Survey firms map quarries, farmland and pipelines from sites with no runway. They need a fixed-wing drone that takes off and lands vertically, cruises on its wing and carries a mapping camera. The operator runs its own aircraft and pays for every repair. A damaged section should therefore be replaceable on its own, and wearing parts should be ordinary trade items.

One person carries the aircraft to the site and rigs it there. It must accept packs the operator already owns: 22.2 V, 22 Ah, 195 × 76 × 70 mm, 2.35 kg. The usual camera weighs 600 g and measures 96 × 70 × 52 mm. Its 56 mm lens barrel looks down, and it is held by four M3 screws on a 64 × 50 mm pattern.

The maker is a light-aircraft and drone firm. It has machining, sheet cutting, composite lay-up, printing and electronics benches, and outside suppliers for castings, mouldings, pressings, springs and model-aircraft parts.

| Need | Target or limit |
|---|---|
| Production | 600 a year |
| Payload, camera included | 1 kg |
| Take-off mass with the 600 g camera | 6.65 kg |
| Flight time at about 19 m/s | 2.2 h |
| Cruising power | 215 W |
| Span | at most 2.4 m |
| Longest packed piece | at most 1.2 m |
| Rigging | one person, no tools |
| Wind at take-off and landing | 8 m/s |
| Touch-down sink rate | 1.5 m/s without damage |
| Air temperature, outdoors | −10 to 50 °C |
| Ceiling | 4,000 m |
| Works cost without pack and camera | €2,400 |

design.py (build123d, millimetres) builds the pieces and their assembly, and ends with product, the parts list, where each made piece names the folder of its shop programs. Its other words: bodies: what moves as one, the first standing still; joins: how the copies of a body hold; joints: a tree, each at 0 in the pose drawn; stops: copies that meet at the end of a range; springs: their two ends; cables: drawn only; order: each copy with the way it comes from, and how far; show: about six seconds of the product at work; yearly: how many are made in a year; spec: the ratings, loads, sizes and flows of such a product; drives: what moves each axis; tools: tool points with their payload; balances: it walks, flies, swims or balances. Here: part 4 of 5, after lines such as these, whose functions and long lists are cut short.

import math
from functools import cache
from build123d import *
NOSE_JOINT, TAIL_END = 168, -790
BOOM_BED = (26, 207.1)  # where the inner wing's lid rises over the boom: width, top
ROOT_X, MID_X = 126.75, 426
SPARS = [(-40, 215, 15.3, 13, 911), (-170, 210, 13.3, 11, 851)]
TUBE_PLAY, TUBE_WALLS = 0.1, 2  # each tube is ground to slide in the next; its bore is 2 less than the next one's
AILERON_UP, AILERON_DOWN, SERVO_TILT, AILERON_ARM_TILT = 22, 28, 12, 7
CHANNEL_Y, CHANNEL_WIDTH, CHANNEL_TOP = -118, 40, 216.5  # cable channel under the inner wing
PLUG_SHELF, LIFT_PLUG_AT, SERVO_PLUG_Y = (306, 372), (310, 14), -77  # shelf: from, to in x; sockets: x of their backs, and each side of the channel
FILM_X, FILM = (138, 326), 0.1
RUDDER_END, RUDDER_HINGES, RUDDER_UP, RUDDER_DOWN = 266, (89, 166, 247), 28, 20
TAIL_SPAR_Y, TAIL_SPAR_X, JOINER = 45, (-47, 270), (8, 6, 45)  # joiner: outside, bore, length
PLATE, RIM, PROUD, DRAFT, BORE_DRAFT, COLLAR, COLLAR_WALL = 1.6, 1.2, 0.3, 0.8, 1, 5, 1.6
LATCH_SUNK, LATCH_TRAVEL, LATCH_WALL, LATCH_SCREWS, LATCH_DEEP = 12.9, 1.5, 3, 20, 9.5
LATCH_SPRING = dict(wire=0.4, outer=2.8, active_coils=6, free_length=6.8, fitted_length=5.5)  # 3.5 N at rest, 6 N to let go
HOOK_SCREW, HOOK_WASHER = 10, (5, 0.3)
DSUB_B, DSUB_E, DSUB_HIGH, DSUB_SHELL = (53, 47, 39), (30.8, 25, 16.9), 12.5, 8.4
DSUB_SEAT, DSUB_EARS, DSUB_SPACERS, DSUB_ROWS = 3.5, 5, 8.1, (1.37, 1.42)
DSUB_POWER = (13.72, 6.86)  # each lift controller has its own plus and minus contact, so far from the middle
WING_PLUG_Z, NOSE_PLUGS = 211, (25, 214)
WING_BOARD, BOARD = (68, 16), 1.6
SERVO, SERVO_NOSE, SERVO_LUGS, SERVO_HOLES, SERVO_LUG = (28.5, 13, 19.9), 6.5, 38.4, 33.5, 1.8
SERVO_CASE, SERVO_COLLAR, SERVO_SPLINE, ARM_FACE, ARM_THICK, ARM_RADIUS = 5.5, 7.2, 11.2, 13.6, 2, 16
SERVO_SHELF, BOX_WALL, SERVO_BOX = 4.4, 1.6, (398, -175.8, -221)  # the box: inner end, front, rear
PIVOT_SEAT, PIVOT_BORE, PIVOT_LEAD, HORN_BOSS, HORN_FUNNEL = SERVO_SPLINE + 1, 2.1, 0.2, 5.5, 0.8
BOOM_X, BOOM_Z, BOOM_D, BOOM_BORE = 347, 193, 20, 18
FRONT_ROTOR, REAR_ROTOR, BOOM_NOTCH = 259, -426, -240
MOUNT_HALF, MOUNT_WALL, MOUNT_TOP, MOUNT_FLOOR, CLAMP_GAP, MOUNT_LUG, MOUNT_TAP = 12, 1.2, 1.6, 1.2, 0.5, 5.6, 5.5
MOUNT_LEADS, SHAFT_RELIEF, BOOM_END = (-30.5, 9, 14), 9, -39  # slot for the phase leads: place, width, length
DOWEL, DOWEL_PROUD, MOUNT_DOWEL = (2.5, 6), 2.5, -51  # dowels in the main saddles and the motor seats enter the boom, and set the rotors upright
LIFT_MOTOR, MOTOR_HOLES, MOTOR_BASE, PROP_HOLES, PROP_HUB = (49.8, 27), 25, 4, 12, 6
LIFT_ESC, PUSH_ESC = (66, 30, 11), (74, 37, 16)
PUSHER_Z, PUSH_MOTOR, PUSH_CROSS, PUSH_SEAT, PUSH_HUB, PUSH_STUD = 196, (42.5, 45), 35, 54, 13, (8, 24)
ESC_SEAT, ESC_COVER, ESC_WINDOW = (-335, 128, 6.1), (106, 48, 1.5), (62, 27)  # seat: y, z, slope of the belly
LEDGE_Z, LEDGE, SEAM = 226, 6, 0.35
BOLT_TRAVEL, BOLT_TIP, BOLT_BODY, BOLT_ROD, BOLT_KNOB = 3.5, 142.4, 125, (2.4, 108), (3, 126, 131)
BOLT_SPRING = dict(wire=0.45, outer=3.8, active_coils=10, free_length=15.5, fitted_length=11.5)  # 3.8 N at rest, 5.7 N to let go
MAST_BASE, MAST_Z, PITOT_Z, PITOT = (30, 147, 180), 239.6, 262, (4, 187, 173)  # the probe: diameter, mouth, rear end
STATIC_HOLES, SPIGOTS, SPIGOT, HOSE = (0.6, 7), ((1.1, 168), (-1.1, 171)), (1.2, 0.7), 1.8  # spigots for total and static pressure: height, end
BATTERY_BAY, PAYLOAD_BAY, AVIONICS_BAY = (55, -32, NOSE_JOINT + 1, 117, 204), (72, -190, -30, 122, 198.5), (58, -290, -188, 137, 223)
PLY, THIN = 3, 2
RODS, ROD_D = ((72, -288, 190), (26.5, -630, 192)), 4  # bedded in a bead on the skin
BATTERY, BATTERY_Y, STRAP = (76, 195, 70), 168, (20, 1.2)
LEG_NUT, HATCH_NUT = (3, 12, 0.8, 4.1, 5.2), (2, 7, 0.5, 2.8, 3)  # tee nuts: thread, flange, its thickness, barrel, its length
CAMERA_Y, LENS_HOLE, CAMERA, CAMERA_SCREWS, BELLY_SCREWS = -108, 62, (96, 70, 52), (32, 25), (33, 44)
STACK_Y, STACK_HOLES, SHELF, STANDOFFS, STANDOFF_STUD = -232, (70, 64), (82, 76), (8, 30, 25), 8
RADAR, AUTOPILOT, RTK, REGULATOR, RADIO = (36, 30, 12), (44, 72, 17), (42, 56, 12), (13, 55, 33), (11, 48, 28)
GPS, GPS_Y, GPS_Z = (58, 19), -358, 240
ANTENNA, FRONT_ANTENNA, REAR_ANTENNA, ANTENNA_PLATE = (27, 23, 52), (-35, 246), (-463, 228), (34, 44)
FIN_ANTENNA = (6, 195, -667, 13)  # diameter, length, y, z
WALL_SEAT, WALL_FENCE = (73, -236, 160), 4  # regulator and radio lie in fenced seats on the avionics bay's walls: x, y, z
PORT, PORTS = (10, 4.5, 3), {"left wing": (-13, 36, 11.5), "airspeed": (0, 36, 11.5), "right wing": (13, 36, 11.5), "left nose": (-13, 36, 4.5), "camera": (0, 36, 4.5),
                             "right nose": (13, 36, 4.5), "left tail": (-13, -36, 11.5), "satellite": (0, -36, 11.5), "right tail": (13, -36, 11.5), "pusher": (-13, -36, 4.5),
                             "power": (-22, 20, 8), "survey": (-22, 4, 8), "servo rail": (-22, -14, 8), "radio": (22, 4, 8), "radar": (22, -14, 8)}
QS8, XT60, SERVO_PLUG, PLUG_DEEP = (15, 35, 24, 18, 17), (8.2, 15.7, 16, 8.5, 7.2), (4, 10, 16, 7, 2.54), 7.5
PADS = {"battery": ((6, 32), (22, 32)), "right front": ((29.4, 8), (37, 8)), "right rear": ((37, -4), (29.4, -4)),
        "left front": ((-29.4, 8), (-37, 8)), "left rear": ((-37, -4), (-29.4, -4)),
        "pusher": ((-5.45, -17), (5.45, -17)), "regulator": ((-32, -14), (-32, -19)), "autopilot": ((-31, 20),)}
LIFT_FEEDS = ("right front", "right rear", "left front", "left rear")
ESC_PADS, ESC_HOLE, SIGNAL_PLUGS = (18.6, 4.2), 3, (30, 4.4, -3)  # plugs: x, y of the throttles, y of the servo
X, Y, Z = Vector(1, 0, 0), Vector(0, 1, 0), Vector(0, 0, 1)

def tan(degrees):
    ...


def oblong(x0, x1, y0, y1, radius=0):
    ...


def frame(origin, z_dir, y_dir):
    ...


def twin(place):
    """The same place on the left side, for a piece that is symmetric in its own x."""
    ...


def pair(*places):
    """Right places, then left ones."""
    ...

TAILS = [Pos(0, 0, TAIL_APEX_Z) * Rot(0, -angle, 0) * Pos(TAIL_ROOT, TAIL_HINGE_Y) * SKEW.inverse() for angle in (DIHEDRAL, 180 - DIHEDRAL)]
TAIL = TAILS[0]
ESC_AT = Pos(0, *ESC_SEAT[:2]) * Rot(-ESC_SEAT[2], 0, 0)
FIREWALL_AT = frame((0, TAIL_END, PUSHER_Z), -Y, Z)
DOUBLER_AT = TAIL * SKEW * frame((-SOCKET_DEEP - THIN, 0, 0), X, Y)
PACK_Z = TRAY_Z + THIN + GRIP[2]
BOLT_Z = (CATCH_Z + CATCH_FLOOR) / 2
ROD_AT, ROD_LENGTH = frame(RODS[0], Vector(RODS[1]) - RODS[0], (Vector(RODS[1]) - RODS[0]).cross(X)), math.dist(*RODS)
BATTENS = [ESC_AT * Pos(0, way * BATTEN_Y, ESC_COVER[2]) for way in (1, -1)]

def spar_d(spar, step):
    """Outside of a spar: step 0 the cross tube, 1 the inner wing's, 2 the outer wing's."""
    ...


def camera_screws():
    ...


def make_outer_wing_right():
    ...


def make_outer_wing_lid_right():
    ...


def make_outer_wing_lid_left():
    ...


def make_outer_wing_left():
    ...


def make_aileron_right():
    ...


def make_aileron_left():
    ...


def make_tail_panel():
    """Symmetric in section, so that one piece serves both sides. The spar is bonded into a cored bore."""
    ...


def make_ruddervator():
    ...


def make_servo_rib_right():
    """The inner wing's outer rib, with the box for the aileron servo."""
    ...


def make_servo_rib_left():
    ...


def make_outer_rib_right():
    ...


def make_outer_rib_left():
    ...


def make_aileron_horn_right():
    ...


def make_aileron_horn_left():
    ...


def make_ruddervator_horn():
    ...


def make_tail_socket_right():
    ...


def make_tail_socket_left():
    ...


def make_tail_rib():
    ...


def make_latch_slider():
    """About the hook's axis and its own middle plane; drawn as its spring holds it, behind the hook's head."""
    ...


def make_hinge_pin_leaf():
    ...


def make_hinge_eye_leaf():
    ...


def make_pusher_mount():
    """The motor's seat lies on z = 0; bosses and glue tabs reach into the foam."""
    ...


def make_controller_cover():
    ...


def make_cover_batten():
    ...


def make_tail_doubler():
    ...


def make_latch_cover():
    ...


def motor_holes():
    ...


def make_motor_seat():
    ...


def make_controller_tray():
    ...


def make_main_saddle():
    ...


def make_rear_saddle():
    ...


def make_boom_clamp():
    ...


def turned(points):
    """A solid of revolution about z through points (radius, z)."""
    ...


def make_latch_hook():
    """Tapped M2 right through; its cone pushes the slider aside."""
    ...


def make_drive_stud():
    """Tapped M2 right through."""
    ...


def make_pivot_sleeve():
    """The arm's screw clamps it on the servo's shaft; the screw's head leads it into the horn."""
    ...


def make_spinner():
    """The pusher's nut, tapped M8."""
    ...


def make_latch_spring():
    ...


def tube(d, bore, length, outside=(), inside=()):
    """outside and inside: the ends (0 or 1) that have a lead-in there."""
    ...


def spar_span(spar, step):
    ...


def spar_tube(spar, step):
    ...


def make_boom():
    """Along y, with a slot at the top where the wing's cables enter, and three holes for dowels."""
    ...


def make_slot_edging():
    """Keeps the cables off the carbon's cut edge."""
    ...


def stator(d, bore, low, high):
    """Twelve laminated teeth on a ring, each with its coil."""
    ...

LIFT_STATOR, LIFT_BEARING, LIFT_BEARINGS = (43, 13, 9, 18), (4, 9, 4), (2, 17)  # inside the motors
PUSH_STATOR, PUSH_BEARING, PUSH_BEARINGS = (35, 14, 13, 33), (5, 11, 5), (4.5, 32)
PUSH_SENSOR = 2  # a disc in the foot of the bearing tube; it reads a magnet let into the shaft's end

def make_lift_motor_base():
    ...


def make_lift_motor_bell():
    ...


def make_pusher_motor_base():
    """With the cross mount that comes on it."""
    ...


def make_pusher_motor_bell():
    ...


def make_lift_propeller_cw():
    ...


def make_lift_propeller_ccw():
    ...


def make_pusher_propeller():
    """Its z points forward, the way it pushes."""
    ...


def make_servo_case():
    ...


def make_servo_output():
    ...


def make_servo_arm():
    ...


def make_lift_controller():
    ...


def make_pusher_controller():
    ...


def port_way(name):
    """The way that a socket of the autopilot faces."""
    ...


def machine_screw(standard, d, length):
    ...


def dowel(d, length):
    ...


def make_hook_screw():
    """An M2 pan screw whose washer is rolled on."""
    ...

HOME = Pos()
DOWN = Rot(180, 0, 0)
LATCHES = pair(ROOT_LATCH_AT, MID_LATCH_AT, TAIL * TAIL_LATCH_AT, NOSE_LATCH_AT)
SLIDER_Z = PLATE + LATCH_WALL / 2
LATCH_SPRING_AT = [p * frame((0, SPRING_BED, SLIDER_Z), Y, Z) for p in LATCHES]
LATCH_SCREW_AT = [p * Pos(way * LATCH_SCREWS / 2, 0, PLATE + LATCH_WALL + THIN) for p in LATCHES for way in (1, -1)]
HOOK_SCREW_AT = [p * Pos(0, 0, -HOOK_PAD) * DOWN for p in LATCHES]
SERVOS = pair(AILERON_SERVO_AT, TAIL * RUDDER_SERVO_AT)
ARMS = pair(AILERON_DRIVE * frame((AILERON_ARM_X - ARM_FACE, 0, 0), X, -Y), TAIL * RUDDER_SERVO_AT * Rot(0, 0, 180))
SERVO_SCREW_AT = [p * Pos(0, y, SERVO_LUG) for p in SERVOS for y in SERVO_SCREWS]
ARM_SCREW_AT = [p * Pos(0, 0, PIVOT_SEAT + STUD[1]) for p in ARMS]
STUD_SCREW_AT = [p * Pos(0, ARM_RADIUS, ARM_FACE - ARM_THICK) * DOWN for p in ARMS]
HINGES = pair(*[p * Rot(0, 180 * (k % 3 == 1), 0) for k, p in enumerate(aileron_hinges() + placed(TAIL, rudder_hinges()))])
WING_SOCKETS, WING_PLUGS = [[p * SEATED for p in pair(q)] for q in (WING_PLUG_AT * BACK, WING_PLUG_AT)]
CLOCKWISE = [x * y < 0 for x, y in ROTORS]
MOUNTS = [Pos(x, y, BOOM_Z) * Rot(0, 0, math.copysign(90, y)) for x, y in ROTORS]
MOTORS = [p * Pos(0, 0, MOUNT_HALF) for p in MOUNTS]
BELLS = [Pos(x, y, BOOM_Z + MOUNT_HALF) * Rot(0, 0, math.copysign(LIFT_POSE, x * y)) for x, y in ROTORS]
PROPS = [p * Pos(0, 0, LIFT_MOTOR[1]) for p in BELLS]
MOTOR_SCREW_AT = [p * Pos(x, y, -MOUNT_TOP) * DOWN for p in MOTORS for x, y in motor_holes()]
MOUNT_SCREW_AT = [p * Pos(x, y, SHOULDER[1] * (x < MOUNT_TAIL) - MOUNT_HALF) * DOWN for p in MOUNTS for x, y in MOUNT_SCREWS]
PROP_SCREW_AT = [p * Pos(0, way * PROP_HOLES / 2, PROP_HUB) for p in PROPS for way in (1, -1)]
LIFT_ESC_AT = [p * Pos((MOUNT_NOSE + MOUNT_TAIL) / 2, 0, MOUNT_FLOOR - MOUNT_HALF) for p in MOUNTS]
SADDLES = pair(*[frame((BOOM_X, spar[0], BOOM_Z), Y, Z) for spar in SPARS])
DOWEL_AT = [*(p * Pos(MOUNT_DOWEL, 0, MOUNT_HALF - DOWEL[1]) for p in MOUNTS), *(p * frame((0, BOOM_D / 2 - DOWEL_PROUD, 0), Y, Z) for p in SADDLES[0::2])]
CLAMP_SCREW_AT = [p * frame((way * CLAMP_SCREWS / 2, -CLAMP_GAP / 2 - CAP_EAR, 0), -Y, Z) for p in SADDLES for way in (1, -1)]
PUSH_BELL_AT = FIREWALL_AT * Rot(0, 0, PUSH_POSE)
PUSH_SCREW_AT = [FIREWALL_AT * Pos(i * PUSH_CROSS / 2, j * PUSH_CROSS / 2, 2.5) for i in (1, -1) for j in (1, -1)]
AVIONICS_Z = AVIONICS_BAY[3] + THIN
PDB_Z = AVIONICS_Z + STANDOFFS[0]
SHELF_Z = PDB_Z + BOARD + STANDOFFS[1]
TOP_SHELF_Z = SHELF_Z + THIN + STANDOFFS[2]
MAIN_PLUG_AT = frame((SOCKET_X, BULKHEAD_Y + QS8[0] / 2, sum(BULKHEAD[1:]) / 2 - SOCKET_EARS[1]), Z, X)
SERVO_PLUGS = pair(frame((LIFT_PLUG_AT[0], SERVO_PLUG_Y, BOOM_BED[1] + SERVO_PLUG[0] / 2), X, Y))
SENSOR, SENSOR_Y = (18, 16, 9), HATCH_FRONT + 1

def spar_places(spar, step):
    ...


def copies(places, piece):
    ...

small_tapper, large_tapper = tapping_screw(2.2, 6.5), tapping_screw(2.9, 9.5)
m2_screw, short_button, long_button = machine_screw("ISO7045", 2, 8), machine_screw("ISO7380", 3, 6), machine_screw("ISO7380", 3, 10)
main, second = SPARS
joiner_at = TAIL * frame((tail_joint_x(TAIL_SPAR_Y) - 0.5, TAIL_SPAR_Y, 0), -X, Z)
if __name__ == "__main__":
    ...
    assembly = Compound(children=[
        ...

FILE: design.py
        HOME * make_servo_rib_right(),  # Servo rib right-1
        HOME * make_servo_rib_left(),  # Servo rib left-1

        HOME * make_outer_rib_right(),  # Outer rib right-1
        HOME * make_outer_rib_left(),  # Outer rib left-1
        HOME * make_outer_wing_right(),  # Outer wing right-1
        HOME * make_outer_wing_left(),  # Outer wing left-1
        HOME * make_outer_wing_lid_right(),  # Outer wing lid right-1
        HOME * make_outer_wing_lid_left(),  # Outer wing lid left-1
        *copies(spar_places(main, 2), spar_tube(main, 2)),  # Outer main spar
        *copies(spar_places(second, 2), spar_tube(second, 2)),  # Outer rear spar
        HOME * make_aileron_right(),  # Aileron right-1
        HOME * make_aileron_left(),  # Aileron left-1
        HOME * make_aileron_horn_right(),  # Aileron horn right-1
        HOME * make_aileron_horn_left(),  # Aileron horn left-1
        # Tail
        *copies(pair(DOUBLER_AT), make_tail_doubler()),  # Tail doubler
        TAIL * make_tail_socket_right(),  # Tail socket right-1
        twin(TAIL) * make_tail_socket_left(),  # Tail socket left-1
        *copies(pair(joiner_at), tube(*JOINER, inside=[0])),  # Tail joiner
        *copies(TAILS, make_tail_panel()),  # Tail panel
        *copies(TAILS, make_tail_rib()),  # Tail rib
        *copies([p * frame((TAIL_SPAR_X[0], TAIL_SPAR_Y, 0), X, Z) for p in TAILS], tube(JOINER[1] - TUBE_PLAY, 4, TAIL_SPAR_X[1] - TAIL_SPAR_X[0], outside=[0, 1])),  # Tail spar
        *copies(TAILS, make_ruddervator()),  # Ruddervator
        *copies(TAILS, make_ruddervator_horn()),  # Ruddervator horn
        # Hinges, servos and latches
        *copies(HINGES, make_hinge_pin_leaf()),  # Hinge pin leaf
        *copies(HINGES, make_hinge_eye_leaf()),  # Hinge eye leaf
        *copies(SERVOS, make_servo_case()),  # Servo
        *copies(ARMS, make_servo_output()),  # Servo output
        *copies(ARMS, make_servo_arm()),  # Servo arm
        *copies([p * Pos(0, 0, PIVOT_SEAT) for p in ARMS], make_pivot_sleeve()),  # Pivot sleeve
        *copies(ARM_SCREW_AT, machine_screw("ISO4762", 2, 12)),  # Arm screw
        *copies(SERVO_SCREW_AT, small_tapper),  # Servo screw
        *copies([p * Pos(0, ARM_RADIUS, ARM_FACE) for p in ARMS], make_drive_stud()),  # Drive stud
        *copies(STUD_SCREW_AT, m2_screw),  # Stud screw
        *copies([p * Pos(0, 0, SLIDER_Z) for p in LATCHES], make_latch_slider()),  # Latch slider
        *copies(LATCH_SPRING_AT, make_latch_spring()),  # Latch spring
        *copies([p * Pos(0, 0, PLATE + LATCH_WALL) for p in LATCHES], make_latch_cover()),  # Latch cover
        *copies(LATCH_SCREW_AT, small_tapper),  # Latch screw
        *copies(LATCHES, make_latch_hook()),  # Latch hook
        *copies(HOOK_SCREW_AT, make_hook_screw()),  # Hook screw
        # Booms and lift rotors
        *copies([Pos(way * BOOM_X, 0, BOOM_Z) for way in (1, -1)], make_boom()),  # Boom
        *copies([Pos(way * BOOM_X, CHANNEL_Y, BOOM_Z) for way in (1, -1)], make_slot_edging()),  # Slot edging
        *copies(SADDLES[0::2], make_main_saddle()),  # Main saddle
        *copies(SADDLES[1::2], make_rear_saddle()),  # Rear saddle
        *copies(DOWEL_AT, dowel(*DOWEL)),  # Dowel
        *copies(SADDLES, make_boom_clamp()),  # Boom clamp
        *copies(CLAMP_SCREW_AT, machine_screw("ISO4762", 3, 10)),  # Clamp screw
        *copies([p * Pos(0, 0, CLAMP_GAP / 2) * DOWN for p in MOUNTS], make_motor_seat()),  # Motor seat
        *copies([p * Pos(0, 0, -CLAMP_GAP / 2) for p in MOUNTS], make_controller_tray()),  # Controller tray
        *copies(MOUNT_SCREW_AT, machine_screw("ISO4762", 2.5, 16)),  # Mount screw
        *copies(LIFT_ESC_AT, make_lift_controller()),  # Lift controller
        *copies(MOTORS, make_lift_motor_base()),  # Lift motor base
        *copies(MOTORS, stator(*LIFT_STATOR)),  # Lift motor stator
        *copies([p * Pos(0, 0, z) for p in MOTORS for z in LIFT_BEARINGS], tube(LIFT_BEARING[1], *LIFT_BEARING[::2])),  # Lift motor bearing
        *copies(BELLS, make_lift_motor_bell()),  # Lift motor bell
        *copies(MOTOR_SCREW_AT, machine_screw("ISO4762", 3, 6)),  # Motor screw
        *copies([p for p, cw in zip(PROPS, CLOCKWISE) if cw], make_lift_propeller_cw()),  # Lift propeller CW
        *copies([p for p, cw in zip(PROPS, CLOCKWISE) if not cw], make_lift_propeller_ccw()),  # Lift propeller CCW
        *copies(PROP_SCREW_AT, long_button),  # Hub screw
        # Pusher
        FIREWALL_AT * make_pusher_mount(),  # Pusher mount-1
        *copies(BATTENS, make_cover_batten()),  # Cover batten
        ESC_AT * make_controller_cover(),  # Controller cover-1
        ESC_AT * Pos(0, 0, ESC_COVER[2]) * make_pusher_controller(),  # Pusher controller-1
        FIREWALL_AT * make_pusher_motor_base(),  # Pusher motor base-1
        FIREWALL_AT * stator(*PUSH_STATOR),  # Pusher motor stator-1
        *copies([FIREWALL_AT * Pos(0, 0, z) for z in PUSH_BEARINGS], tube(PUSH_BEARING[1], *PUSH_BEARING[::2])),  # Pusher motor bearing
        FIREWALL_AT * turned(oblong(0, PUSH_BEARING[1] / 2, 0, PUSH_SENSOR)),  # Pusher position sensor-1
        PUSH_BELL_AT * make_pusher_motor_bell(),  # Pusher motor bell-1
        *copies(PUSH_SCREW_AT, large_tapper),  # Pusher screw
        PUSH_BELL_AT * Pos(0, 0, PUSH_SEAT + PUSH_HUB) * DOWN * make_pusher_propeller(),  # Pusher propeller-1
        FIREWALL_AT * Pos(0, 0, PUSH_SEAT + PUSH_HUB) * make_spinner(),  # Spinner-1
    ])


# ======================================================================== The product
def xyz(point):
    return [round(v, 4) for v in Vector(point)]


def at(place, x=0, y=0, z=0):
    return (place * Pos(x, y, z)).position


def toward(place, way=Z):
    return at(place, *way) - place.position


def each(name, *numbers):
    return [f"{name}-{k}" for k in numbers]


def lot(name, k, count):
    """The k-th set of count copies."""
    return each(name, *range((k - 1) * count + 1, k * count + 1))


def made(material, finish, *names):
    return {name: {"folder": name.lower().replace(" ", "_"), "material": material, "finish": finish} for name in names}


def handed(*names):
    return [f"{name} {hand}" for name in names for hand in HANDS]


def bought(what, material, finish, grams, **more):
    return {"bought": what, "material": material, "finish": finish, "grams": round(grams, 2), **more}


def standard(what, *names):
    return {name: {"bought": what, "finish": "blackened steel"} for name in names}


def thread(d, pitch, start, end, male=False):
    return {"male": male, "d": d, "pitch": pitch, "from": xyz(start), "to": xyz(end)}


def carbon(d, bore, length, note=""):
    return bought(f"carbon fibre tube {d:g} x {bore:g} x {length:.0f}{note}", "carbon fibre", "black", math.pi / 4 * (d**2 - bore**2) * length * 1.55e-3)


def carbon_spar(spar, step):
    start, end = spar_span(spar, step)
    return carbon(spar_d(spar, step), spar[3] - TUBE_WALLS * step, end - start)


def nylon_standoff(length):
    return bought(f"male-female hexagon standoff M3 x {length} + {STANDOFF_STUD}, nylon", "PA6", "black plastic", 0.03 * length,
                  threads=[thread(3, 0.5, (0, 0, 0), (0, 0, -STANDOFF_STUD), True), thread(3, 0.5, (0, 0, length), (0, 0, length - STANDOFF_STUD + 1))])


def pronged_nut(d, flange, thick, barrel, length, pitch):
    steel = math.pi / 4 * ((flange**2 - d**2) * thick + (barrel**2 - d**2) * length)
    return bought(f"tee nut M{d} x {thick + length:g}, three prongs, steel", "mild steel", "zinc steel", steel * 7.85e-3, threads=[thread(d, pitch, (0, 0, -length), (0, 0, thick))])


def connector(what, size, grams):
    return bought(what, "steel and PBT", "nickel", grams, threads=[thread(3, 0.5, (x, 0, 0), (x, 0, DSUB_EARS)) for x in (-size[1] / 2, size[1] / 2)])


HANDS = ("right", "left")
ROTOR_NAMES = [f"{end} {hand} rotor" for hand in HANDS for end in ("front", "rear")]
ROTOR_PROPS = ["Lift propeller CCW-1", "Lift propeller CW-1", "Lift propeller CW-2", "Lift propeller CCW-2"]
SURFACE_NAMES = [f"{hand} {kind}" for hand in HANDS for kind in ("aileron", "ruddervator")]
SURFACES = [("Aileron right-1", "Aileron horn right-1"), ("Ruddervator-1", "Ruddervator horn-1"), ("Aileron left-1", "Aileron horn left-1"), ("Ruddervator-2", "Ruddervator horn-2")]
SURFACE_PANELS = ["Outer wing right-1", "Tail panel-1", "Outer wing left-1", "Tail panel-2"]
LATCH_NAMES = [f"{hand} {module} latch" for hand in HANDS for module in ("inner wing", "outer wing", "tail", "nose")]
LATCH_SEATS = [name for hand in HANDS for name in (f"Fuselage rib {hand}-1", f"Servo rib {hand}-1", f"Tail socket {hand}-1", "Fuselage ring-1")]
HALVES = ["Fuselage right-1", "Fuselage left-1"]
LIFT_UNIT = "brushless outrunner motor 49.8 x 27, 460 KV, 39 A, 960 W, shaft 4"
PUSH_UNIT = "brushless outrunner motor 42.5 x 45, 500 KV, 70 A, 1750 W, with cross mount, M8 propeller adapter and shaft position sensor"
SERVO_UNIT = "hobby servo 23 g, digital, metal gears, potentiometer, 6 V, 0.37 N m"
WHITE, BLACK = "#f2f2f0 plastic", "black plastic"

PIECES = {
    **made("foam", WHITE, *handed("Fuselage", "Inner wing", "Inner wing lid", "Outer wing", "Outer wing lid", "Aileron"),
           "Nose", "Ventral fin", "Tail panel", "Ruddervator", "Front hatch", "Rear hatch", "Belly hatch"),
    **made("ASA", BLACK, *handed("Fuselage rib", "Root rib", "Servo rib", "Outer rib", "Aileron horn", "Tail socket"), "Tail rib", "Ruddervator horn",
           "Fuselage ring", "Nose ring", "Pitot mast", "Controller cover"),
    **made("ASA", "grey plastic", "Hatch latch"),
    **made("PA6-GF30", BLACK, "Pusher mount", "Tail skid"),
    **made("acetal (POM)", BLACK, "Latch slider", "Hatch bolt"),
    **made("PA6", BLACK, "Hinge pin leaf", "Hinge eye leaf"),
    **made("plywood", "birch", "Nose plate", "Front hatch rim", "Rear hatch rim", "Rear hatch plate", "Hatch tongue", "Belly hatch plate", "Payload floor",
           "Avionics floor", "Shelf", "Leg support", "Tray bearer", "Bulkhead", "Cover batten", "Tail doubler"),
    **made("PC", BLACK, "Battery tray", "Plug cover", "Tube reinforcement", "Latch cover", "Antenna plate", "Hatch keeper", "Hatch latch plate", "Cable cover"),
    **made("aluminium 6061-T6", "black anodised", "Motor seat", "Controller tray", "Main saddle", "Rear saddle", "Boom clamp", "Spinner"),
    **made("aluminium 7075-T6", "black anodised", "Latch hook"),
    **made("brass C360", "brass", "Drive stud", "Pivot sleeve"),
    **made("stainless steel 304", "stainless steel", "Lifting lug", "Latch spring", "Bolt spring"),
    **made("FR4", "green", "Distribution board", "Terminal board"),
    **{f"{name} {kind}": carbon_spar(spar, step) for spar, word in zip(SPARS, ("main", "rear"))
       for step, (name, kind) in enumerate(((word.title(), "cross tube"), (f"Inner {word}", "spar"), (f"Outer {word}", "spar")))},
    "Boom": carbon(BOOM_D, BOOM_BORE, FRONT_ROTOR - REAR_ROTOR + 2 * BOOM_END, ", slotted and drilled"),
    "Leg bow": bought("carbon fibre landing gear for model aircraft, track 300, 110 high, 24 x 3.5, two holes 90 apart", "carbon fibre", "black", 43),
    "Tail joiner": carbon(*JOINER),
    "Tail spar": carbon(JOINER[1] - TUBE_PLAY, 4, TAIL_SPAR_X[1] - TAIL_SPAR_X[0]),
    "Fuselage rod": carbon(ROD_D, 2, ROD_LENGTH),
    "Wing film": bought(f"self-adhesive polyester film {FILM}", "PET", WHITE, 13, flexible=True),
    "Slot edging": bought("nylon edge strip 0.7, cut to length", "PA6", BLACK, 0.2, flexible=True),
    "Lift motor base": bought(LIFT_UNIT, "aluminium 7075", "black anodised", 22, threads=[thread(3, 0.5, (x, y, 0), (x, y, MOTOR_BASE + 1)) for x, y in motor_holes()]),
    "Lift motor stator": bought(LIFT_UNIT, "copper on silicon steel", "copper", 88),
    "Lift motor bearing": bought(LIFT_UNIT, "bearing steel", "steel", 1),
    "Lift motor bell": bought(LIFT_UNIT, "aluminium and steel", "black anodised", 65,
                              threads=[thread(3, 0.5, (0, y, LIFT_MOTOR[1]), (0, y, LIFT_MOTOR[1] - 5)) for y in (PROP_HOLES / 2, -PROP_HOLES / 2)]),
    "Pusher motor base": bought(PUSH_UNIT, "aluminium 7075", "black anodised", 28),
    "Pusher motor stator": bought(PUSH_UNIT, "copper on silicon steel", "copper", 108),
    "Pusher motor bearing": bought(PUSH_UNIT, "bearing steel", "steel", 2),
    "Pusher position sensor": bought(PUSH_UNIT, "FR4", "green", 0.5),
    "Pusher motor bell": bought(PUSH_UNIT, "aluminium and steel", "black anodised", 78,
                                threads=[thread(PUSH_STUD[0], 1.25, (0, 0, PUSH_SEAT + PUSH_HUB - 3), (0, 0, PUSH_SEAT + PUSH_STUD[1]), True)]),
    "Lift propeller CW": bought("carbon propeller 15 x 5 in, clockwise", "carbon fibre", BLACK, 28),
    "Lift propeller CCW": bought("carbon propeller 15 x 5 in, anticlockwise", "carbon fibre", BLACK, 28),
    "Pusher propeller": bought("propeller 15 x 10 in", "PA6-GF30", BLACK, 45),
    "Lift controller": bought("brushless speed controller 6S 50 A", "aluminium and FR4", "black anodised", 49),
    "Pusher controller": bought("brushless speed controller 6S 100 A, finned case, with position hold", "aluminium and FR4", "black anodised", 85),
    "Servo": bought(SERVO_UNIT, "PA6-GF30", BLACK, 22),
    "Servo output": bought(SERVO_UNIT, "brass", "brass", 1, threads=[thread(2, 0.4, (0, 0, SERVO_SPLINE), (0, 0, SERVO_SPLINE - 5))]),
    "Servo arm": bought(f"servo arm {ARM_RADIUS}, 25-tooth spline", "PA6-GF30", BLACK, 0.5),
    "Battery": bought("lithium polymer battery 6S 22.2 V 22 Ah 25 C, with balance lead", "lithium polymer cells", "dark grey plastic", 2350),
    "Grip strip": bought("self-adhesive foam rubber tape 12 x 2, cut to length", "EPDM foam", "black rubber", 0.6),
    "Battery strap": bought("hook-and-loop strap 20 x 350", "webbing", "black", 7, flexible=True),
    "Battery socket": bought("QS8 anti-spark connector, 110 A lasting, 300 A peak, aircraft side with panel mount", "PA6", BLACK, 24),
    "Battery plug": bought("QS8 anti-spark connector, 110 A lasting, 300 A peak, battery side", "PA6", BLACK, 18),
    "Lift socket": bought("XT60i connector with signal pin, 30 A lasting, 60 A peak, wing side", "PA6", "yellow plastic", 3.4),
    "Lift plug": bought("XT60i connector with signal pin, 30 A lasting, 60 A peak, boom side", "PA6", "yellow plastic", 3.4),
    "Aileron socket": bought("three-pole keyed servo connector 3 A, wing side", "PA6", BLACK, 0.7),
    "Aileron plug": bought("three-pole keyed servo connector 3 A, servo side", "PA6", BLACK, 0.4),
    "Regulator": bought("switching regulator 6S to 6 V 10 A", "aluminium and FR4", "black anodised", 57),
    "Autopilot": bought("autopilot with gyroscopes, accelerometers and barometer, 5 V 3 W", "ABS and FR4", "dark grey plastic", 60),
    "Survey receiver": bought("dual-antenna RTK receiver 5 V 2 W", "aluminium and FR4", "black anodised", 40),
    "Telemetry radio": bought("telemetry and control radio 900 MHz, 5 V 1 W", "ABS and FR4", BLACK, 22),
    "Landing radar": bought("radar altimeter 24 GHz, 5 V 1 W", "ABS and FR4", BLACK, 18),
    "Satellite receiver": bought("GNSS receiver with compass and safety switch, 5 V", "ABS and FR4", BLACK, 38),
    "Survey antenna": bought("helical GNSS antenna with threaded foot", "ABS", BLACK, 19, threads=[thread(6, 1, (0, 0, 0), (0, 0, -9), True)]),
    "Rod antenna": bought("rod antenna 900 MHz, 195 long", "glass fibre", BLACK, 10),
    "Airspeed sensor": bought("differential pressure sensor, two ports, 5 V", "ABS and FR4", BLACK, 4),
    "Pitot tube": bought("pitot-static probe 4 x 19, two spigots", "aluminium", "black anodised", 0.5),
    "Mapping camera": bought("full-frame mapping camera with 35 mm lens and its own cell", "aluminium and glass", "black anodised", 600,
                             threads=[thread(3, 0.5, (x, y - CAMERA_Y, 0), (x, y - CAMERA_Y, 5)) for x, y in camera_screws()]),
    "Wing socket": connector("D-sub 9W4 socket, four 40 A power contacts, M3 ears", DSUB_B, 18),
    "Wing plug": connector("D-sub 9W4 plug for boards, four 40 A power contacts, M3 ears", DSUB_B, 18),
    "Nose socket": connector("D-sub 9-pin socket, M3 ears", DSUB_E, 6),
    "Nose plug": connector("D-sub 9-pin plug, M3 ears", DSUB_E, 6),
    "Leg nut": pronged_nut(*LEG_NUT, 0.5),
    "Hatch nut": pronged_nut(*HATCH_NUT, 0.4),
    **{name: nylon_standoff(length) for name, length in zip(("Board standoff", "Lower standoff", "Upper standoff"), STANDOFFS)},
    # Tightened to 0.1 N m, its washer presses the rib with 16 MPa
    "Hook screw": bought(f"pan screw M2 x {HOOK_SCREW} with captive washer and nylon locking patch", "steel", "blackened steel", 0.4,
                         threads=[thread(2, 0.4, (0, 0, 0), (0, 0, HOOK_WASHER[1] - HOOK_SCREW), True)]),
    "Hatch magnet": {"bought": "MAGNET 6x3"},
    **standard("TAPPING 2.2x6.5", "Servo screw", "Latch screw"),
    **standard("TAPPING 2.9x9.5", "Pusher screw"),
    **standard("WOOD 2.5x10", "Tray screw"),
    # Only the motor, mount, clamp and hub screws get liquid thread lock: it cracks ASA and polycarbonate
    **standard("ISO4762 M2x12", "Arm screw"),
    **standard("ISO7045 M2x6", "Hatch screw"),
    **standard("ISO7045 M2x8", "Stud screw"),
    **standard("ISO4762 M2.5x16", "Mount screw"),
    **standard("ISO4762 M3x6", "Motor screw"),
    **standard("ISO4762 M3x10", "Clamp screw"),
    **standard("ISO7380 M3x6", "Camera screw", "Connector screw"),
    **standard("ISO7380 M3x8", "Shelf screw"),
    **standard("ISO7380 M3x10", "Lug screw", "Hub screw", "Leg screw"),
    **standard("ISO7380 M3x12", "Socket screw"),
    "Dowel": {"bought": "ISO2338 2.5x6"},
    **standard("ISO4032 M3", "Standoff nut"),
    **standard("ISO10511 M3", "Lug nut", "Socket nut"),
    **standard("ISO4035 M6", "Antenna nut"),
}

BODIES = {
    "frame": HALVES,
    **{name: [f"Lift motor bell-{k}", prop, *lot("Hub screw", k, 2)] for k, (name, prop) in enumerate(zip(ROTOR_NAMES, ROTOR_PROPS), 1)},
    "pusher": ["Pusher motor bell-1", "Pusher propeller-1", "Spinner-1"],
    **{name: [*surface, *lot("Hinge eye leaf", k, 3), *(f"{piece}-{k}" for piece in ("Servo output", "Servo arm", "Pivot sleeve", "Arm screw", "Drive stud", "Stud screw"))]
       for k, (name, surface) in enumerate(zip(SURFACE_NAMES, SURFACES), 1)},
    **{name: [f"Latch slider-{k}"] for k, name in enumerate(LATCH_NAMES, 1)},
    "hatch bolt": ["Hatch bolt-1"],
}


def joined(how, base, *others):
    return [[other, base, how] for other in others]


def side_joins(k, hand):
    half, inner, outer = (f"{name} {hand}-1" for name in ("Fuselage", "Inner wing", "Outer wing"))
    return [*joined("glue", half, "Ventral fin-1", "Main cross tube-1", "Rear cross tube-1", "Leg support-1", "Bulkhead-1", "Payload floor-1", "Avionics floor-1", "Front hatch rim-1",
                    "Rear hatch rim-1", "Hatch keeper-1", "Antenna plate-2", "Satellite receiver-1", "Pitot mast-1", "Fuselage ring-1", "Pusher mount-1", *each("Cover batten", 1, 2),
                    f"Fuselage rib {hand}-1", f"Tail socket {hand}-1", *(f"{name}-{k}" for name in ("Tube reinforcement", "Fuselage rod", "Cable cover", "Tail doubler", "Tail joiner"))),
            *joined("glue", f"Tube reinforcement-{k}", "Main cross tube-1", "Rear cross tube-1"),
            *joined("glue", f"Fuselage rib {hand}-1", "Main cross tube-1", "Rear cross tube-1"),
            *joined("glue", f"Tail socket {hand}-1", f"Tail joiner-{k}", f"Tail doubler-{k}"),
            *joined("glue", inner, f"Inner main spar-{k}", f"Inner rear spar-{k}", f"Inner wing lid {hand}-1", f"Root rib {hand}-1", f"Servo rib {hand}-1", f"Wing film-{k}"),
            *joined("glue", f"Inner main spar-{k}", f"Main saddle-{k}", f"Root rib {hand}-1", f"Servo rib {hand}-1"),
            *joined("glue", f"Inner rear spar-{k}", f"Rear saddle-{k}", f"Root rib {hand}-1", f"Servo rib {hand}-1"),
            *joined("glue", outer, f"Outer main spar-{k}", f"Outer rear spar-{k}", f"Outer wing lid {hand}-1"),
            *joined("glue", f"Outer rib {hand}-1", outer, f"Outer main spar-{k}", f"Outer rear spar-{k}"),
            *joined("glue", f"Tail panel-{k}", f"Tail spar-{k}"),
            *joined("glue", f"Tail rib-{k}", f"Tail panel-{k}", f"Tail spar-{k}"),
            *joined("glue", f"Inner wing lid {hand}-1", *lot("Lift socket", k, 2), f"Aileron socket-{k}"),
            *joined("solder", f"Wing plug-{k}", f"Terminal board-{k}"), *joined("glue", f"Boom-{k}", f"Slot edging-{k}"),
            *([f"Dowel-{n}", seat, "press"] for n, seat in zip((2 * k - 1, 2 * k, 4 + k), (*lot("Motor seat", k, 2), f"Main saddle-{k}"))),
            *joined("clamp", f"Boom-{k}", *lot("Boom clamp", k, 2), *lot("Motor seat", k, 2))]


JOINS = [
    *joined("glue", HALVES[0], HALVES[1], "Telemetry radio-1"), *joined("glue", HALVES[1], "Regulator-1"),
    *(join for k, hand in enumerate(HANDS, 1) for join in side_joins(k, hand)),
    *joined("glue", "Ventral fin-1", "Tail skid-1", "Rod antenna-1"),
    *joined("tie", "Battery-1", *each("Battery strap", 1, 2)), *joined("glue", "Battery tray-1", *each("Grip strip", 1, 2)),
    *joined("glue", "Leg support-1", *each("Tray bearer", 1, 2, 3)),
    # Tee nuts are driven in, with glue under their flanges
    *joined("glue", "Leg support-1", *each("Leg nut", 1, 2)), *joined("glue", "Payload floor-1", *lot("Hatch nut", 1, 4)), *joined("glue", "Rear hatch rim-1", *each("Hatch nut", 5, 6)),
    *joined("glue", "Cover batten-1", "Hatch nut-7"), *joined("glue", "Cover batten-2", "Hatch nut-8"),
    # Plugged in, and held by their sprung contacts
    *([f"{name} plug-{k}", f"{name} socket-{k}", "press"] for name, count in (("Battery", 1), ("Lift", 4), ("Aileron", 2)) for k in range(1, count + 1)),
    *joined("glue", "Belly hatch plate-1", "Belly hatch-1"),
    *joined("glue", "Front hatch-1", "Hatch tongue-1", "Hatch latch-1", "Hatch latch plate-1", "Antenna plate-1"),
    *joined("glue", "Hatch latch plate-1", "Hatch latch-1"),
    *joined("glue", "Rear hatch plate-1", "Rear hatch-1", "Hatch magnet-2"), *joined("glue", "Rear hatch rim-1", "Hatch magnet-1"),
    *joined("glue", "Avionics floor-1", "Landing radar-1"), *joined("glue", "Shelf-1", "Autopilot-1"), *joined("glue", "Shelf-2", "Survey receiver-1"),
    *joined("glue", "Pitot mast-1", "Pitot tube-1"), *joined("glue", "Front hatch rim-1", "Airspeed sensor-1"),
    *joined("glue", "Nose-1", "Nose ring-1", "Nose plate-1"), *joined("glue", "Controller cover-1", "Pusher controller-1"),
    *joined("glue", "Pusher motor base-1", "Pusher position sensor-1"),
    *(join for k, ((surface, horn_copy), panel) in enumerate(zip(SURFACES, SURFACE_PANELS), 1) for join in (
        *joined("glue", surface, horn_copy, *lot("Hinge eye leaf", k, 3)), *joined("glue", panel, *lot("Hinge pin leaf", k, 3)),
        *joined("press", f"Servo output-{k}", f"Servo arm-{k}"),  # a spline, pushed on and held by the arm's screw
        *joined("glue", f"Controller tray-{k}", f"Lift controller-{k}"))),
]


def joint(name, kind, point, axis, limits=None, **more):
    return {"name": name, "type": kind, "on": "frame", "moves": name, "at": xyz(point), "axis": xyz(axis), **({"range": limits} if limits else {}), **more}


# Rotors count in their running direction, control surfaces downward; the autopilot sets the throws, which have no stops
THROWS = [[-AILERON_UP, AILERON_DOWN], [-RUDDER_UP, RUDDER_DOWN]] * 2
JOINTS = [
    *(joint(name, "hinge", p.position, -Z if cw else Z) for name, p, cw in zip(ROTOR_NAMES, PROPS, CLOCKWISE)),
    joint("pusher", "hinge", at(FIREWALL_AT, z=PUSH_SEAT), -Y),
    *(joint(name, "hinge", at(p, z=ARM_FACE), toward(p) * math.copysign(1, toward(p).X), throw) for name, p, throw in zip(SURFACE_NAMES, ARMS, THROWS)),
    *(joint(name, "slide", at(p, z=SLIDER_Z), toward(p, Y), [-LATCH_TRAVEL, 0]) for name, p in zip(LATCH_NAMES, LATCHES)),
    joint("hatch bolt", "slide", (0, BOLT_BODY, BOLT_Z), Y, [-BOLT_TRAVEL, 0]),
]
STOPS = [*({"joint": name, "at": end, "between": [f"Latch slider-{k}", seat]} for k, (name, seat) in enumerate(zip(LATCH_NAMES, LATCH_SEATS), 1) for end in (-LATCH_TRAVEL, 0)),
         *({"joint": "hatch bolt", "at": end, "between": ["Hatch bolt-1", "Hatch latch-1"]} for end in (-BOLT_TRAVEL, 0))]
SPRINGS = [*({"copy": f"Latch spring-{k}", "from": ["frame", xyz(p.position)], "to": [name, xyz(at(p, z=LATCH_SPRING["fitted_length"]))]}
             for k, (name, p) in enumerate(zip(LATCH_NAMES, LATCH_SPRING_AT), 1)),
           {"copy": "Bolt spring-1", "from": ["frame", [0, BOLT_BODY - BOLT_SPRING["fitted_length"], BOLT_Z]], "to": ["hatch bolt", [0, BOLT_BODY, BOLT_Z]]}]
DRIVES = [*({"joint": name, "by": [f"Lift motor stator-{k}", f"Lift motor bell-{k}"], "rated": 0.4, "peak": 0.8, "speed": 61200} for k, name in enumerate(ROTOR_NAMES, 1)),
          {"joint": "pusher", "by": ["Pusher motor stator-1", "Pusher motor bell-1"], "rated": 0.65, "peak": 1.3, "speed": 66600},
          *({"joint": name, "by": [f"Servo-{k}", f"Servo output-{k}"], "rated": 0.12, "peak": 0.37, "speed": 460} for k, name in enumerate(SURFACE_NAMES, 1))]


# ---- Wiring
AWG = {8: 6.5, 10: 5.5, 12: 4.2, 14: 3.2, 18: 2}  # outside of silicone wire


def cable(d, colour, *corners):
    """Straight runs from corner to corner, bent at a little over three diameters."""
    points = [Vector(corner) for corner in corners]
    ways = [(b - a).normalized() for a, b in zip(points, points[1:])]
    through = [(points[0], ways[0])]
    for point, come, go in zip(points[1:], ways, ways[1:]):
        leg = 3.2 * d * tan(come.get_angle(go) / 2)
        through += [(point - come * leg, come), (point + go * leg, go)]
    through.append((points[-1], ways[-1]))
    kept = [through[0], *(b for a, b in zip(through, through[1:-1]) if min((b[0] - a[0]).length, (b[0] - points[-1]).length) > 0.5), through[-1]]
    return {"d": d, "finish": f"{colour} rubber", "through": [["frame", xyz(point), xyz(way)] for point, way in kept]}


def servo_lead(step, *corners):
    """Signal, plus and minus, a step apart, and flush at both ends."""
    points = [Vector(corner) for corner in corners]
    first, last = (step.project_to_plane(Plane((0, 0, 0), z_dir=b - a)) for a, b in (points[:2], points[-2:]))
    steps = [first, *[step] * (len(points) - 2), last]
    return [cable(1.2, colour, *(point + shift * k for point, shift in zip(points, steps))) for colour, k in (("orange", 1), ("red", 0), ("brown", -1))]


def pad(name, pole, rise=0):
    x, y = PADS[name][pole]
    return Vector(x, STACK_Y + y, PDB_Z + BOARD + rise)


def port(name, *outs):
    """Into one of the autopilot's sockets, from points that lie so far before it."""
    mouth = Vector(PORTS[name]) + (0, STACK_Y, SHELF_Z + THIN)
    return [mouth + port_way(name) * out for out in (-PORT[2], *outs)]

def supply_cables():
    top, pack, cables = QS8[2] + QS8[3], BATTERY_Y - BATTERY[1] / 2, []
    for pole, colour in enumerate(("red", "black")):
        way = 2 * pole - 1
        pin, lane, mouth = lambda z: at(MAIN_PLUG_AT, 0, way * QS8[4] / 2, z), 53 + 7.5 * pole, pad("pusher", pole, 5.5) - Y * 25
        cables += [cable(AWG[8], colour, pin(top), pin(top + 24), (way * QS8[4] / 2, pack - 45, pin(top + 24).Z),
                         (way * QS8[4] / 2, pack - 14, PACK_Z + BATTERY[2] - 10), (way * QS8[4] / 2, pack, PACK_Z + BATTERY[2] - 10)),
                   cable(AWG[8], colour, pin(0), pin(-21), (30 + 8 * pole, -46 + 4 * pole, 127), (lane, -66 + 4 * pole, 127), (lane, -150 - 2 * pole, 171), pad("battery", pole, 21.4), pad("battery", pole)),
                   cable(AWG[10], colour, mouth, mouth - Y * 14, (mouth.X, -330, 192), at(ESC_AT, mouth.X, 0, ESC_COVER[2] + PUSH_ESC[2])),
                   cable(AWG[18], colour, pad("regulator", pole, 12), pad("regulator", pole, 22), (REGULATOR[0] - WALL_SEAT[0], *tuple(pad("regulator", pole, 22))[1:]))]
    return cables


def pusher_cables():
    esc, slot, d = ESC_COVER[2] + PUSH_ESC[2], PUSHER_Z - 14.2, AWG[12]
    phases = [cable(d, "black", at(ESC_AT, 2 * x, -30, esc), at(ESC_AT, 2 * x, -30, esc + 16), (past, -620, 181), (past, FIN_ANTENNA[2] - 35, 182),
                    (x, TAIL_END + 20, slot), (x, TAIL_END - 7, slot)) for x, past in ((-d, -5.4), (0, 5.4), (d, 9.7))]
    sensor = cable(1.5, "grey", at(ESC_AT, -14, -24, esc), at(ESC_AT, -14, -24, esc + 16), (-11, -620, 188), (-11, FIN_ANTENNA[2] - 35, 190),
                   (0, TAIL_END + 20, PUSHER_Z), (0, TAIL_END, PUSHER_Z))
    return [*phases, sensor, cable(1.5, "orange", *port("pusher", 38), at(ESC_AT, -14, 24, esc))]


def side_cables(k, hand):
    """One side's leads: to the wing root, the tail servo and the nose, and within the wing."""
    way = 3 - 2 * k
    point = lambda x, y, z: Vector(way * x, y, z)
    socket, cables = ROOT_X - DSUB_SEAT - DSUB_SPACERS, []
    for end, feed in zip((1, -1), LIFT_FEEDS[2 * k - 2:2 * k]):
        for pole, colour in enumerate(("red", "black")):
            outer = end * (2 * pole - 1)  # of each pair, the lead to the rear contact lies outside; the rear pair runs over the front pair
            y, x = CHANNEL_Y + end * DSUB_POWER[pole], 51.6 + 3 * outer
            cables.append(cable(AWG[12], colour, pad(feed, pole), pad(feed, pole, 19 - 3 * end), point(x, -196, 170 - 3 * end), point(x, y, WING_PLUG_Z), point(socket, y, WING_PLUG_Z)))
    tail_servo, nose = SERVOS[2 * k - 1], NOSE_JOINT - DSUB_SEAT - DSUB_SPACERS
    cables += [cable(3, "grey", *port(f"{hand} wing", 8), point(13, -160, 201), point(30, CHANNEL_Y, 216), point(66, CHANNEL_Y, 216), point(100, CHANNEL_Y, WING_PLUG_Z), point(socket, CHANNEL_Y, WING_PLUG_Z)),
               *servo_lead(point(1.2, 1.2, 0), *port(f"{hand} tail", 30), point(10, -620, 202), point(10, -706, 202), at(tail_servo, 0, 8, -SERVO[2] - 9), at(tail_servo, 0, 8, -SERVO[2])),
               cable(3, "grey", *port(f"{hand} nose", 14), point(60, -140, 178), point(60, 134, 178), point(NOSE_PLUGS[0], 136, NOSE_PLUGS[1]), point(NOSE_PLUGS[0], nose, NOSE_PLUGS[1]))]
    board, face, plugged = WING_PLUGS[k - 1], DSUB_SPACERS + BOARD, LIFT_PLUG_AT[0] + XT60[2] + XT60[3]
    for end, mount in zip((1, -1), LIFT_ESC_AT[2 * k - 2:2 * k]):
        y_esc, z_esc = at(mount, -LIFT_ESC[0] / 2).Y, at(mount, z=6.5).Z
        for lane, colour, d, start in ((1, "red", AWG[14], at(board, way * end * ESC_PADS[0], ESC_PADS[1], face)), (-1, "black", AWG[14], at(board, way * end * ESC_PADS[0], -ESC_PADS[1], face)),
                                       (0, "orange", 1.5, at(board, way * end * SIGNAL_PLUGS[0], SIGNAL_PLUGS[1], face + 6))):
            y, z, x = CHANNEL_Y + end * (LIFT_PLUG_AT[1] - lane * XT60[4] / 2), BOOM_BED[1] + XT60[0] / 2 + 3 * (not lane), BOOM_X + 2.6 * lane
            cables += [cable(d, colour, start, start + point(6 if lane else 3, 0, -0.8 * (lane > 0)), point(200, y, z), point(LIFT_PLUG_AT[0], y, z)),
                       cable(d, colour, point(plugged, y, z), point(x, y, z), point(x, y + end * 12, BOOM_Z + 2 - 2 * abs(lane)), point(x, y_esc, z_esc + 3 - 3 * abs(lane)))]
    servo, start, groove, z = SERVOS[2 * k - 2], at(board, -SIGNAL_PLUGS[0], SIGNAL_PLUGS[2], face + 6), SERVO_BOX[0] - 9, SERVO_PLUGS[0].position.Z
    lead = at(servo, 0, 8, -SERVO[2])
    return [*cables, *servo_lead(Y * 1.3, start, start + point(3, 0, 0), point(165, start.Y * 0.6 + CHANNEL_Y * 0.4, 204), point(200, CHANNEL_Y, 204), point(230, CHANNEL_Y, 204),
                                 point(280, SERVO_PLUG_Y, 206), point(296, SERVO_PLUG_Y, z), point(LIFT_PLUG_AT[0], SERVO_PLUG_Y, z)),
            *servo_lead(point(1.3, 1.3, 0), point(LIFT_PLUG_AT[0] + sum(SERVO_PLUG[2:4]), SERVO_PLUG_Y, z), point(groove, SERVO_PLUG_Y, z), point(groove, CHANNEL_Y - 36, 202.9),
                        point(groove, SERVO_BOX[1] - 6, 202.9), point(groove, lead.Y, lead.Z), lead)]


def phase_leads(mount):
    x, top, entry = MOUNT_LEADS[0] - 1.5, MOUNT_FLOOR - MOUNT_HALF + LIFT_ESC[2], MOUNT_HALF + 2.6
    return [cable(2.8, "black", at(mount, x, y, top), at(mount, x, y, entry), at(mount, 2.2 - LIFT_MOTOR[0] / 2, y, entry)) for y in (-2.85, 0, 2.85)]


def avionics_cables():
    rtk_z, aerial = TOP_SHELF_Z + THIN + 6, FIN_ANTENNA[2] + FIN_ANTENNA[0] / 2
    (front_y, front_z), (rear_y, rear_z), radar = FRONT_ANTENNA, REAR_ANTENNA, STACK_Y + RADAR[1] / 2 - 6
    slack = [(x, y, LEDGE_Z + 3) for x, y in ((42, -48), (42, -70), (-42, -70), (-42, -92), (42, -92), (42, -114), (0, -114))]  # to lay the hatch aside
    survey, below = port("survey", 9), port("radar", 9)
    radio_y, radio_z = WALL_SEAT[1] - RADIO[1] / 2, WALL_SEAT[2] + RADIO[2] - 5
    hoses = [cable(HOSE, "clear", (0, end, PITOT_Z + high), (0, 164.9 - high / 1.5, PITOT_Z + high), (0, 157.5 - 1.2 * high, 245), (0, 157.5 - 1.2 * high, 218.5 + 2 * high),
                   (0, SENSOR_Y + SENSOR[1] / 2, 218.5 + 2 * high)) for high, end in SPIGOTS]
    return [cable(2.5, "red", *port("servo rail", WALL_SEAT[0] - REGULATOR[0] - AUTOPILOT[0] / 2)),
            cable(2.5, "grey", *port("power", 9), pad("autopilot", 0, 6)),
            cable(2, "grey", *port("radio", 14), (WALL_SEAT[0] - RADIO[0], STACK_Y + 4, radio_z)),
            cable(2, "grey", *survey, (survey[-1].X, survey[-1].Y, rtk_z), (-RTK[0] / 2, survey[-1].Y, rtk_z)),
            cable(1.5, "grey", *below, (below[-1].X, below[-1].Y, SHELF_Z - 5), (46, below[-1].Y, SHELF_Z - 5), (46, below[-1].Y, AVIONICS_Z + 3), (0, radar, AVIONICS_Z + 3), (0, radar, AVIONICS_BAY[3])),
            cable(3, "black", *port("satellite", 22), (0, GPS_Y, 205), (0, GPS_Y, GPS_Z)),
            cable(2, "black", (0, rear_y, rear_z - 9), (0, rear_y, rear_z - 19), (12, GPS_Y, rtk_z - 2), (10, STACK_Y - RTK[1] / 2, rtk_z)),
            cable(2, "black", (0, front_y, front_z - 9), (0, front_y, LEDGE_Z + 3), *slack, (0, -140, 220.3), (0, -184, 220.3), (0, -196, rtk_z), (0, STACK_Y + RTK[1] / 2, rtk_z)),
            cable(2, "black", (66, radio_y, radio_z), (66, radio_y - 7, radio_z), (20, -330, 203), (0, -600, 206), (0, aerial, 204)),
            cable(2.5, "black", *port("camera", 38), (0, CAMERA_Y - CAMERA[1] / 2 - 13, 164), (0, CAMERA_Y - CAMERA[1] / 2, 164)),
            cable(2, "grey", *port("airspeed", 12), (60, -132, 183), (60, 130, 183), (22, 131, 218), (SENSOR[0] / 2, SENSOR_Y - 4, 218)), *hoses]


# Main rail: battery 22.2 V, 22 Ah; 62 A in hover, 110 A in the transition, 226 A with all five motors at their peak. 8 AWG leads go through the anti-spark
#   plug to the distribution board and its shunts. The motors' branches have no fuses, since an open one would drop the aircraft.
#   The pack has no cut-off of its own: the autopilot reads volts and amperes, holds the current down, and lands with a fifth of the pack left.
#   Lift motors (39 A peak each): each has its own pair of 12 AWG leads, its own two 40 A contacts in the wing's 9W4 connector and its own copper on the
#   terminal board, then 14 AWG and an XT60i plug to its 50 A controller in the motor mount.
#   Pusher (70 A peak): XT90 plug on the board (plus on its marked pole, pin 2, as on the regulator's XT30), 10 AWG to the 100 A controller in the belly, and three phase leads of 12 AWG along the tail.
#     At zero throttle the controller holds the blades level by the shaft's position sensor.
# Servo rail: 5 A fuse, XT30 plug and regulator 6 V, 10 A, through the autopilot's servo bus to the four servos (1.5 A stalled each); each aileron has a resettable fuse.
# Autopilot rail: a 1 A fuse and a 5 V, 2 A converter of its own on the distribution board, so that the rotors can still land after a fault on the servo rail.
#   The autopilot sends the five throttle signals, and feeds the satellite and survey receivers, radio, radar and airspeed sensor, and the camera's trigger.
# Stop: the safety switch on the satellite receiver takes the signals from all drives; pulling the battery plug takes their power.
# Leads of several cores are drawn as one cable, without ties or the plugs at boards and avionics, and the wiring's 0.4 kg are not counted
CABLES = [*supply_cables(), *pusher_cables(), *avionics_cables(), *(lead for k, hand in enumerate(HANDS, 1) for lead in side_cables(k, hand)),
          *(lead for mount in MOUNTS for lead in phase_leads(mount))]


# ---- Order of assembly
def put(names, way=None, travel=20, **more):
    step = {"put": [names] if isinstance(names, str) else names, **more}
    return {**step, "from": xyz(way), "travel": travel} if way else step


def group(name, way, travel, *steps, **more):
    """Steps done aside, and then the move that brings them in."""
    flat = [step for entry in steps for step in (entry if isinstance(entry, list) else [entry])]
    return [{"group": name, "steps": flat}, put("@" + name, way, travel, **more)]


def latch_steps(k):
    way = toward(LATCHES[k - 1])
    return [put(names, way) for names in (f"Latch slider-{k}", f"Latch spring-{k}", f"Latch cover-{k}", lot("Latch screw", k, 2))]


def hook_steps(k):
    way = toward(LATCHES[k - 1])
    return [put(f"Latch hook-{k}", way), put(f"Hook screw-{k}", -way)]


def pressed(*latches):
    """The hooks' cones push these sliders aside as a module goes home."""
    return {f"Latch slider-{k}": xyz(toward(LATCHES[k - 1], Y) * (0.2 - LATCH_TRAVEL)) for k in latches}


def servo_steps(k):
    way = toward(SERVOS[k - 1])
    return [put([f"Servo-{k}", f"Servo output-{k}"], way, 45), put(lot("Servo screw", k, 2), way, 25),
            *group(f"servo arm {k}", way, 15, put(f"Servo arm-{k}"), put(f"Drive stud-{k}", way), put(f"Stud screw-{k}", -way)),
            put(f"Pivot sleeve-{k}", way), put(f"Arm screw-{k}", way)]


def surface_steps(k, up):
    surface, horn_copy = SURFACES[k - 1]
    hinges = [group(f"hinge {n}", up, 30, put(f"Hinge pin leaf-{n}"), put(f"Hinge eye leaf-{n}", toward(HINGES[n - 1], X), 6)) for n in range(3 * k - 2, 3 * k + 1)]
    return group(SURFACE_NAMES[k - 1] + " with hinges", up, 40, put(surface), put(horn_copy, -toward(SERVOS[k - 1])), *hinges)


def mount_steps(k):
    motor = [f"Lift motor base-{k}", f"Lift motor stator-{k}", *lot("Lift motor bearing", k, 2), f"Lift motor bell-{k}"]
    return [*group(f"motor {k}", Z, 30, put(f"Motor seat-{k}"), put(f"Dowel-{k}", Z), put(motor, Z), put(lot("Motor screw", k, 4), -Z)),
            *group(f"controller {k}", -Z, 30, put(f"Controller tray-{k}"), put(f"Lift controller-{k}", Z)), put(lot("Mount screw", k, 6), -Z, 25)]


def half_steps(k, hand):
    out = X * (3 - 2 * k)
    return [put(f"Fuselage {hand}-1"), put(f"Fuselage rod-{k}", -out, 80), put(f"Cable cover-{k}", -out, 70),
            *group(f"{hand} reinforcement", -out, 90, put(f"Tube reinforcement-{k}"), put(f"Lifting lug-{k}", -out), put(f"Lug screw-{k}", -out), put(f"Lug nut-{k}", out))]


def fitting_steps(k, hand):
    """What is bonded to one side of the closed fuselage."""
    out, along = X * (3 - 2 * k), toward(TAILS[k - 1], X)
    return [*group(f"{hand} fuselage rib", out, 30, put(f"Fuselage rib {hand}-1"), latch_steps(4 * k - 3), put(f"Wing socket-{k}", -out), put(lot("Connector screw", k, 2), out)),
            put(f"Tail doubler-{k}", toward(pair(DOUBLER_AT)[k - 1]), 40),
            *group(f"{hand} tail socket", along, 60, put(f"Tail socket {hand}-1"), latch_steps(4 * k - 1), put(f"Tail joiner-{k}", along, 50), servo_steps(2 * k))]


def module_steps(k, hand):
    """One side's inner wing with its boom, outer wing and tail panel: built aside, then plugged on."""
    out, along, up = X * (3 - 2 * k), toward(TAILS[k - 1], X), toward(TAILS[k - 1])
    # Spars and ribs are bonded while they are plugged into their mates. The harness and the servo's lead are laid before the lid closes the wing
    # The controllers' leads are soldered to the terminal board and clipped before its plug goes on
    inner = group(f"{hand} inner wing", out, 130, put(f"Inner wing {hand}-1"),
                  group(f"{hand} main spar", -Z, 40, put(f"Inner main spar-{k}"), group(f"{hand} main saddle", out, 110, put(f"Main saddle-{k}"), put(f"Dowel-{4 + k}", -Z))),
                  group(f"{hand} rear spar", -Z, 40, put(f"Inner rear spar-{k}"), put(f"Rear saddle-{k}", out, 110)),
                  group(f"{hand} root rib", -out, 150, put(f"Root rib {hand}-1"), hook_steps(4 * k - 3),
                        group(f"{hand} wing plug", out, 20, put(f"Wing plug-{k}"), put(f"Terminal board-{k}", out)), put(lot("Connector screw", 2 + k, 2), -out)),
                  group(f"{hand} servo rib", out, 45, put(f"Servo rib {hand}-1"), latch_steps(4 * k - 2), servo_steps(2 * k - 1)),
                  group(f"{hand} lid", -Z, 35, put(f"Inner wing lid {hand}-1"), put([*lot("Lift socket", k, 2), f"Aileron socket-{k}"], Z)),
                  put(f"Wing film-{k}", in_place="wound"), put([*lot("Lift plug", k, 2), f"Aileron plug-{k}"], path=[xyz(out * 12), [0, 0, -30]]), put(f"Plug cover-{k}", -Z),
                  group(f"{hand} boom", -Z, 70, put(f"Boom-{k}"), put(f"Slot edging-{k}", Z), mount_steps(2 * k - 1), mount_steps(2 * k)),
                  put(lot("Boom clamp", k, 2), -Z), put(lot("Clamp screw", k, 4), -Z), aside=pressed(4 * k - 3))
    outer = group(f"{hand} outer wing", out, 120, put(f"Outer wing {hand}-1"), put(each("Outer main spar", k) + each("Outer rear spar", k), -Z, 30), put(f"Outer wing lid {hand}-1", -Z),
                  surface_steps(2 * k - 1, Z), group(f"{hand} outer rib", -out, 130, put(f"Outer rib {hand}-1"), hook_steps(4 * k - 2)), aside=pressed(4 * k - 2))
    tail = group(f"{hand} tail", along, 55, put(f"Tail panel-{k}"), put(f"Tail spar-{k}", -along, 330),
                 surface_steps(2 * k, up), group(f"{hand} tail rib", -along, 65, put(f"Tail rib-{k}"), hook_steps(4 * k - 1)), aside=pressed(4 * k - 1))
    return [*inner, *outer, *tail]


PUSHER_MOTOR = ["Pusher motor base-1", "Pusher motor stator-1", *each("Pusher motor bearing", 1, 2), "Pusher position sensor-1", "Pusher motor bell-1"]
ORDER = [
    *half_steps(1, "right"),
    *group("leg support", -X, 130, put("Leg support-1"), put(each("Leg nut", 1, 2), Z), put(each("Tray bearer", 1, 2, 3), Z)),
    *(step for k in (1, 2) for step in group(f"batten {k}", -X, 60, put(f"Cover batten-{k}"), put(f"Hatch nut-{6 + k}", toward(ESC_AT)))),
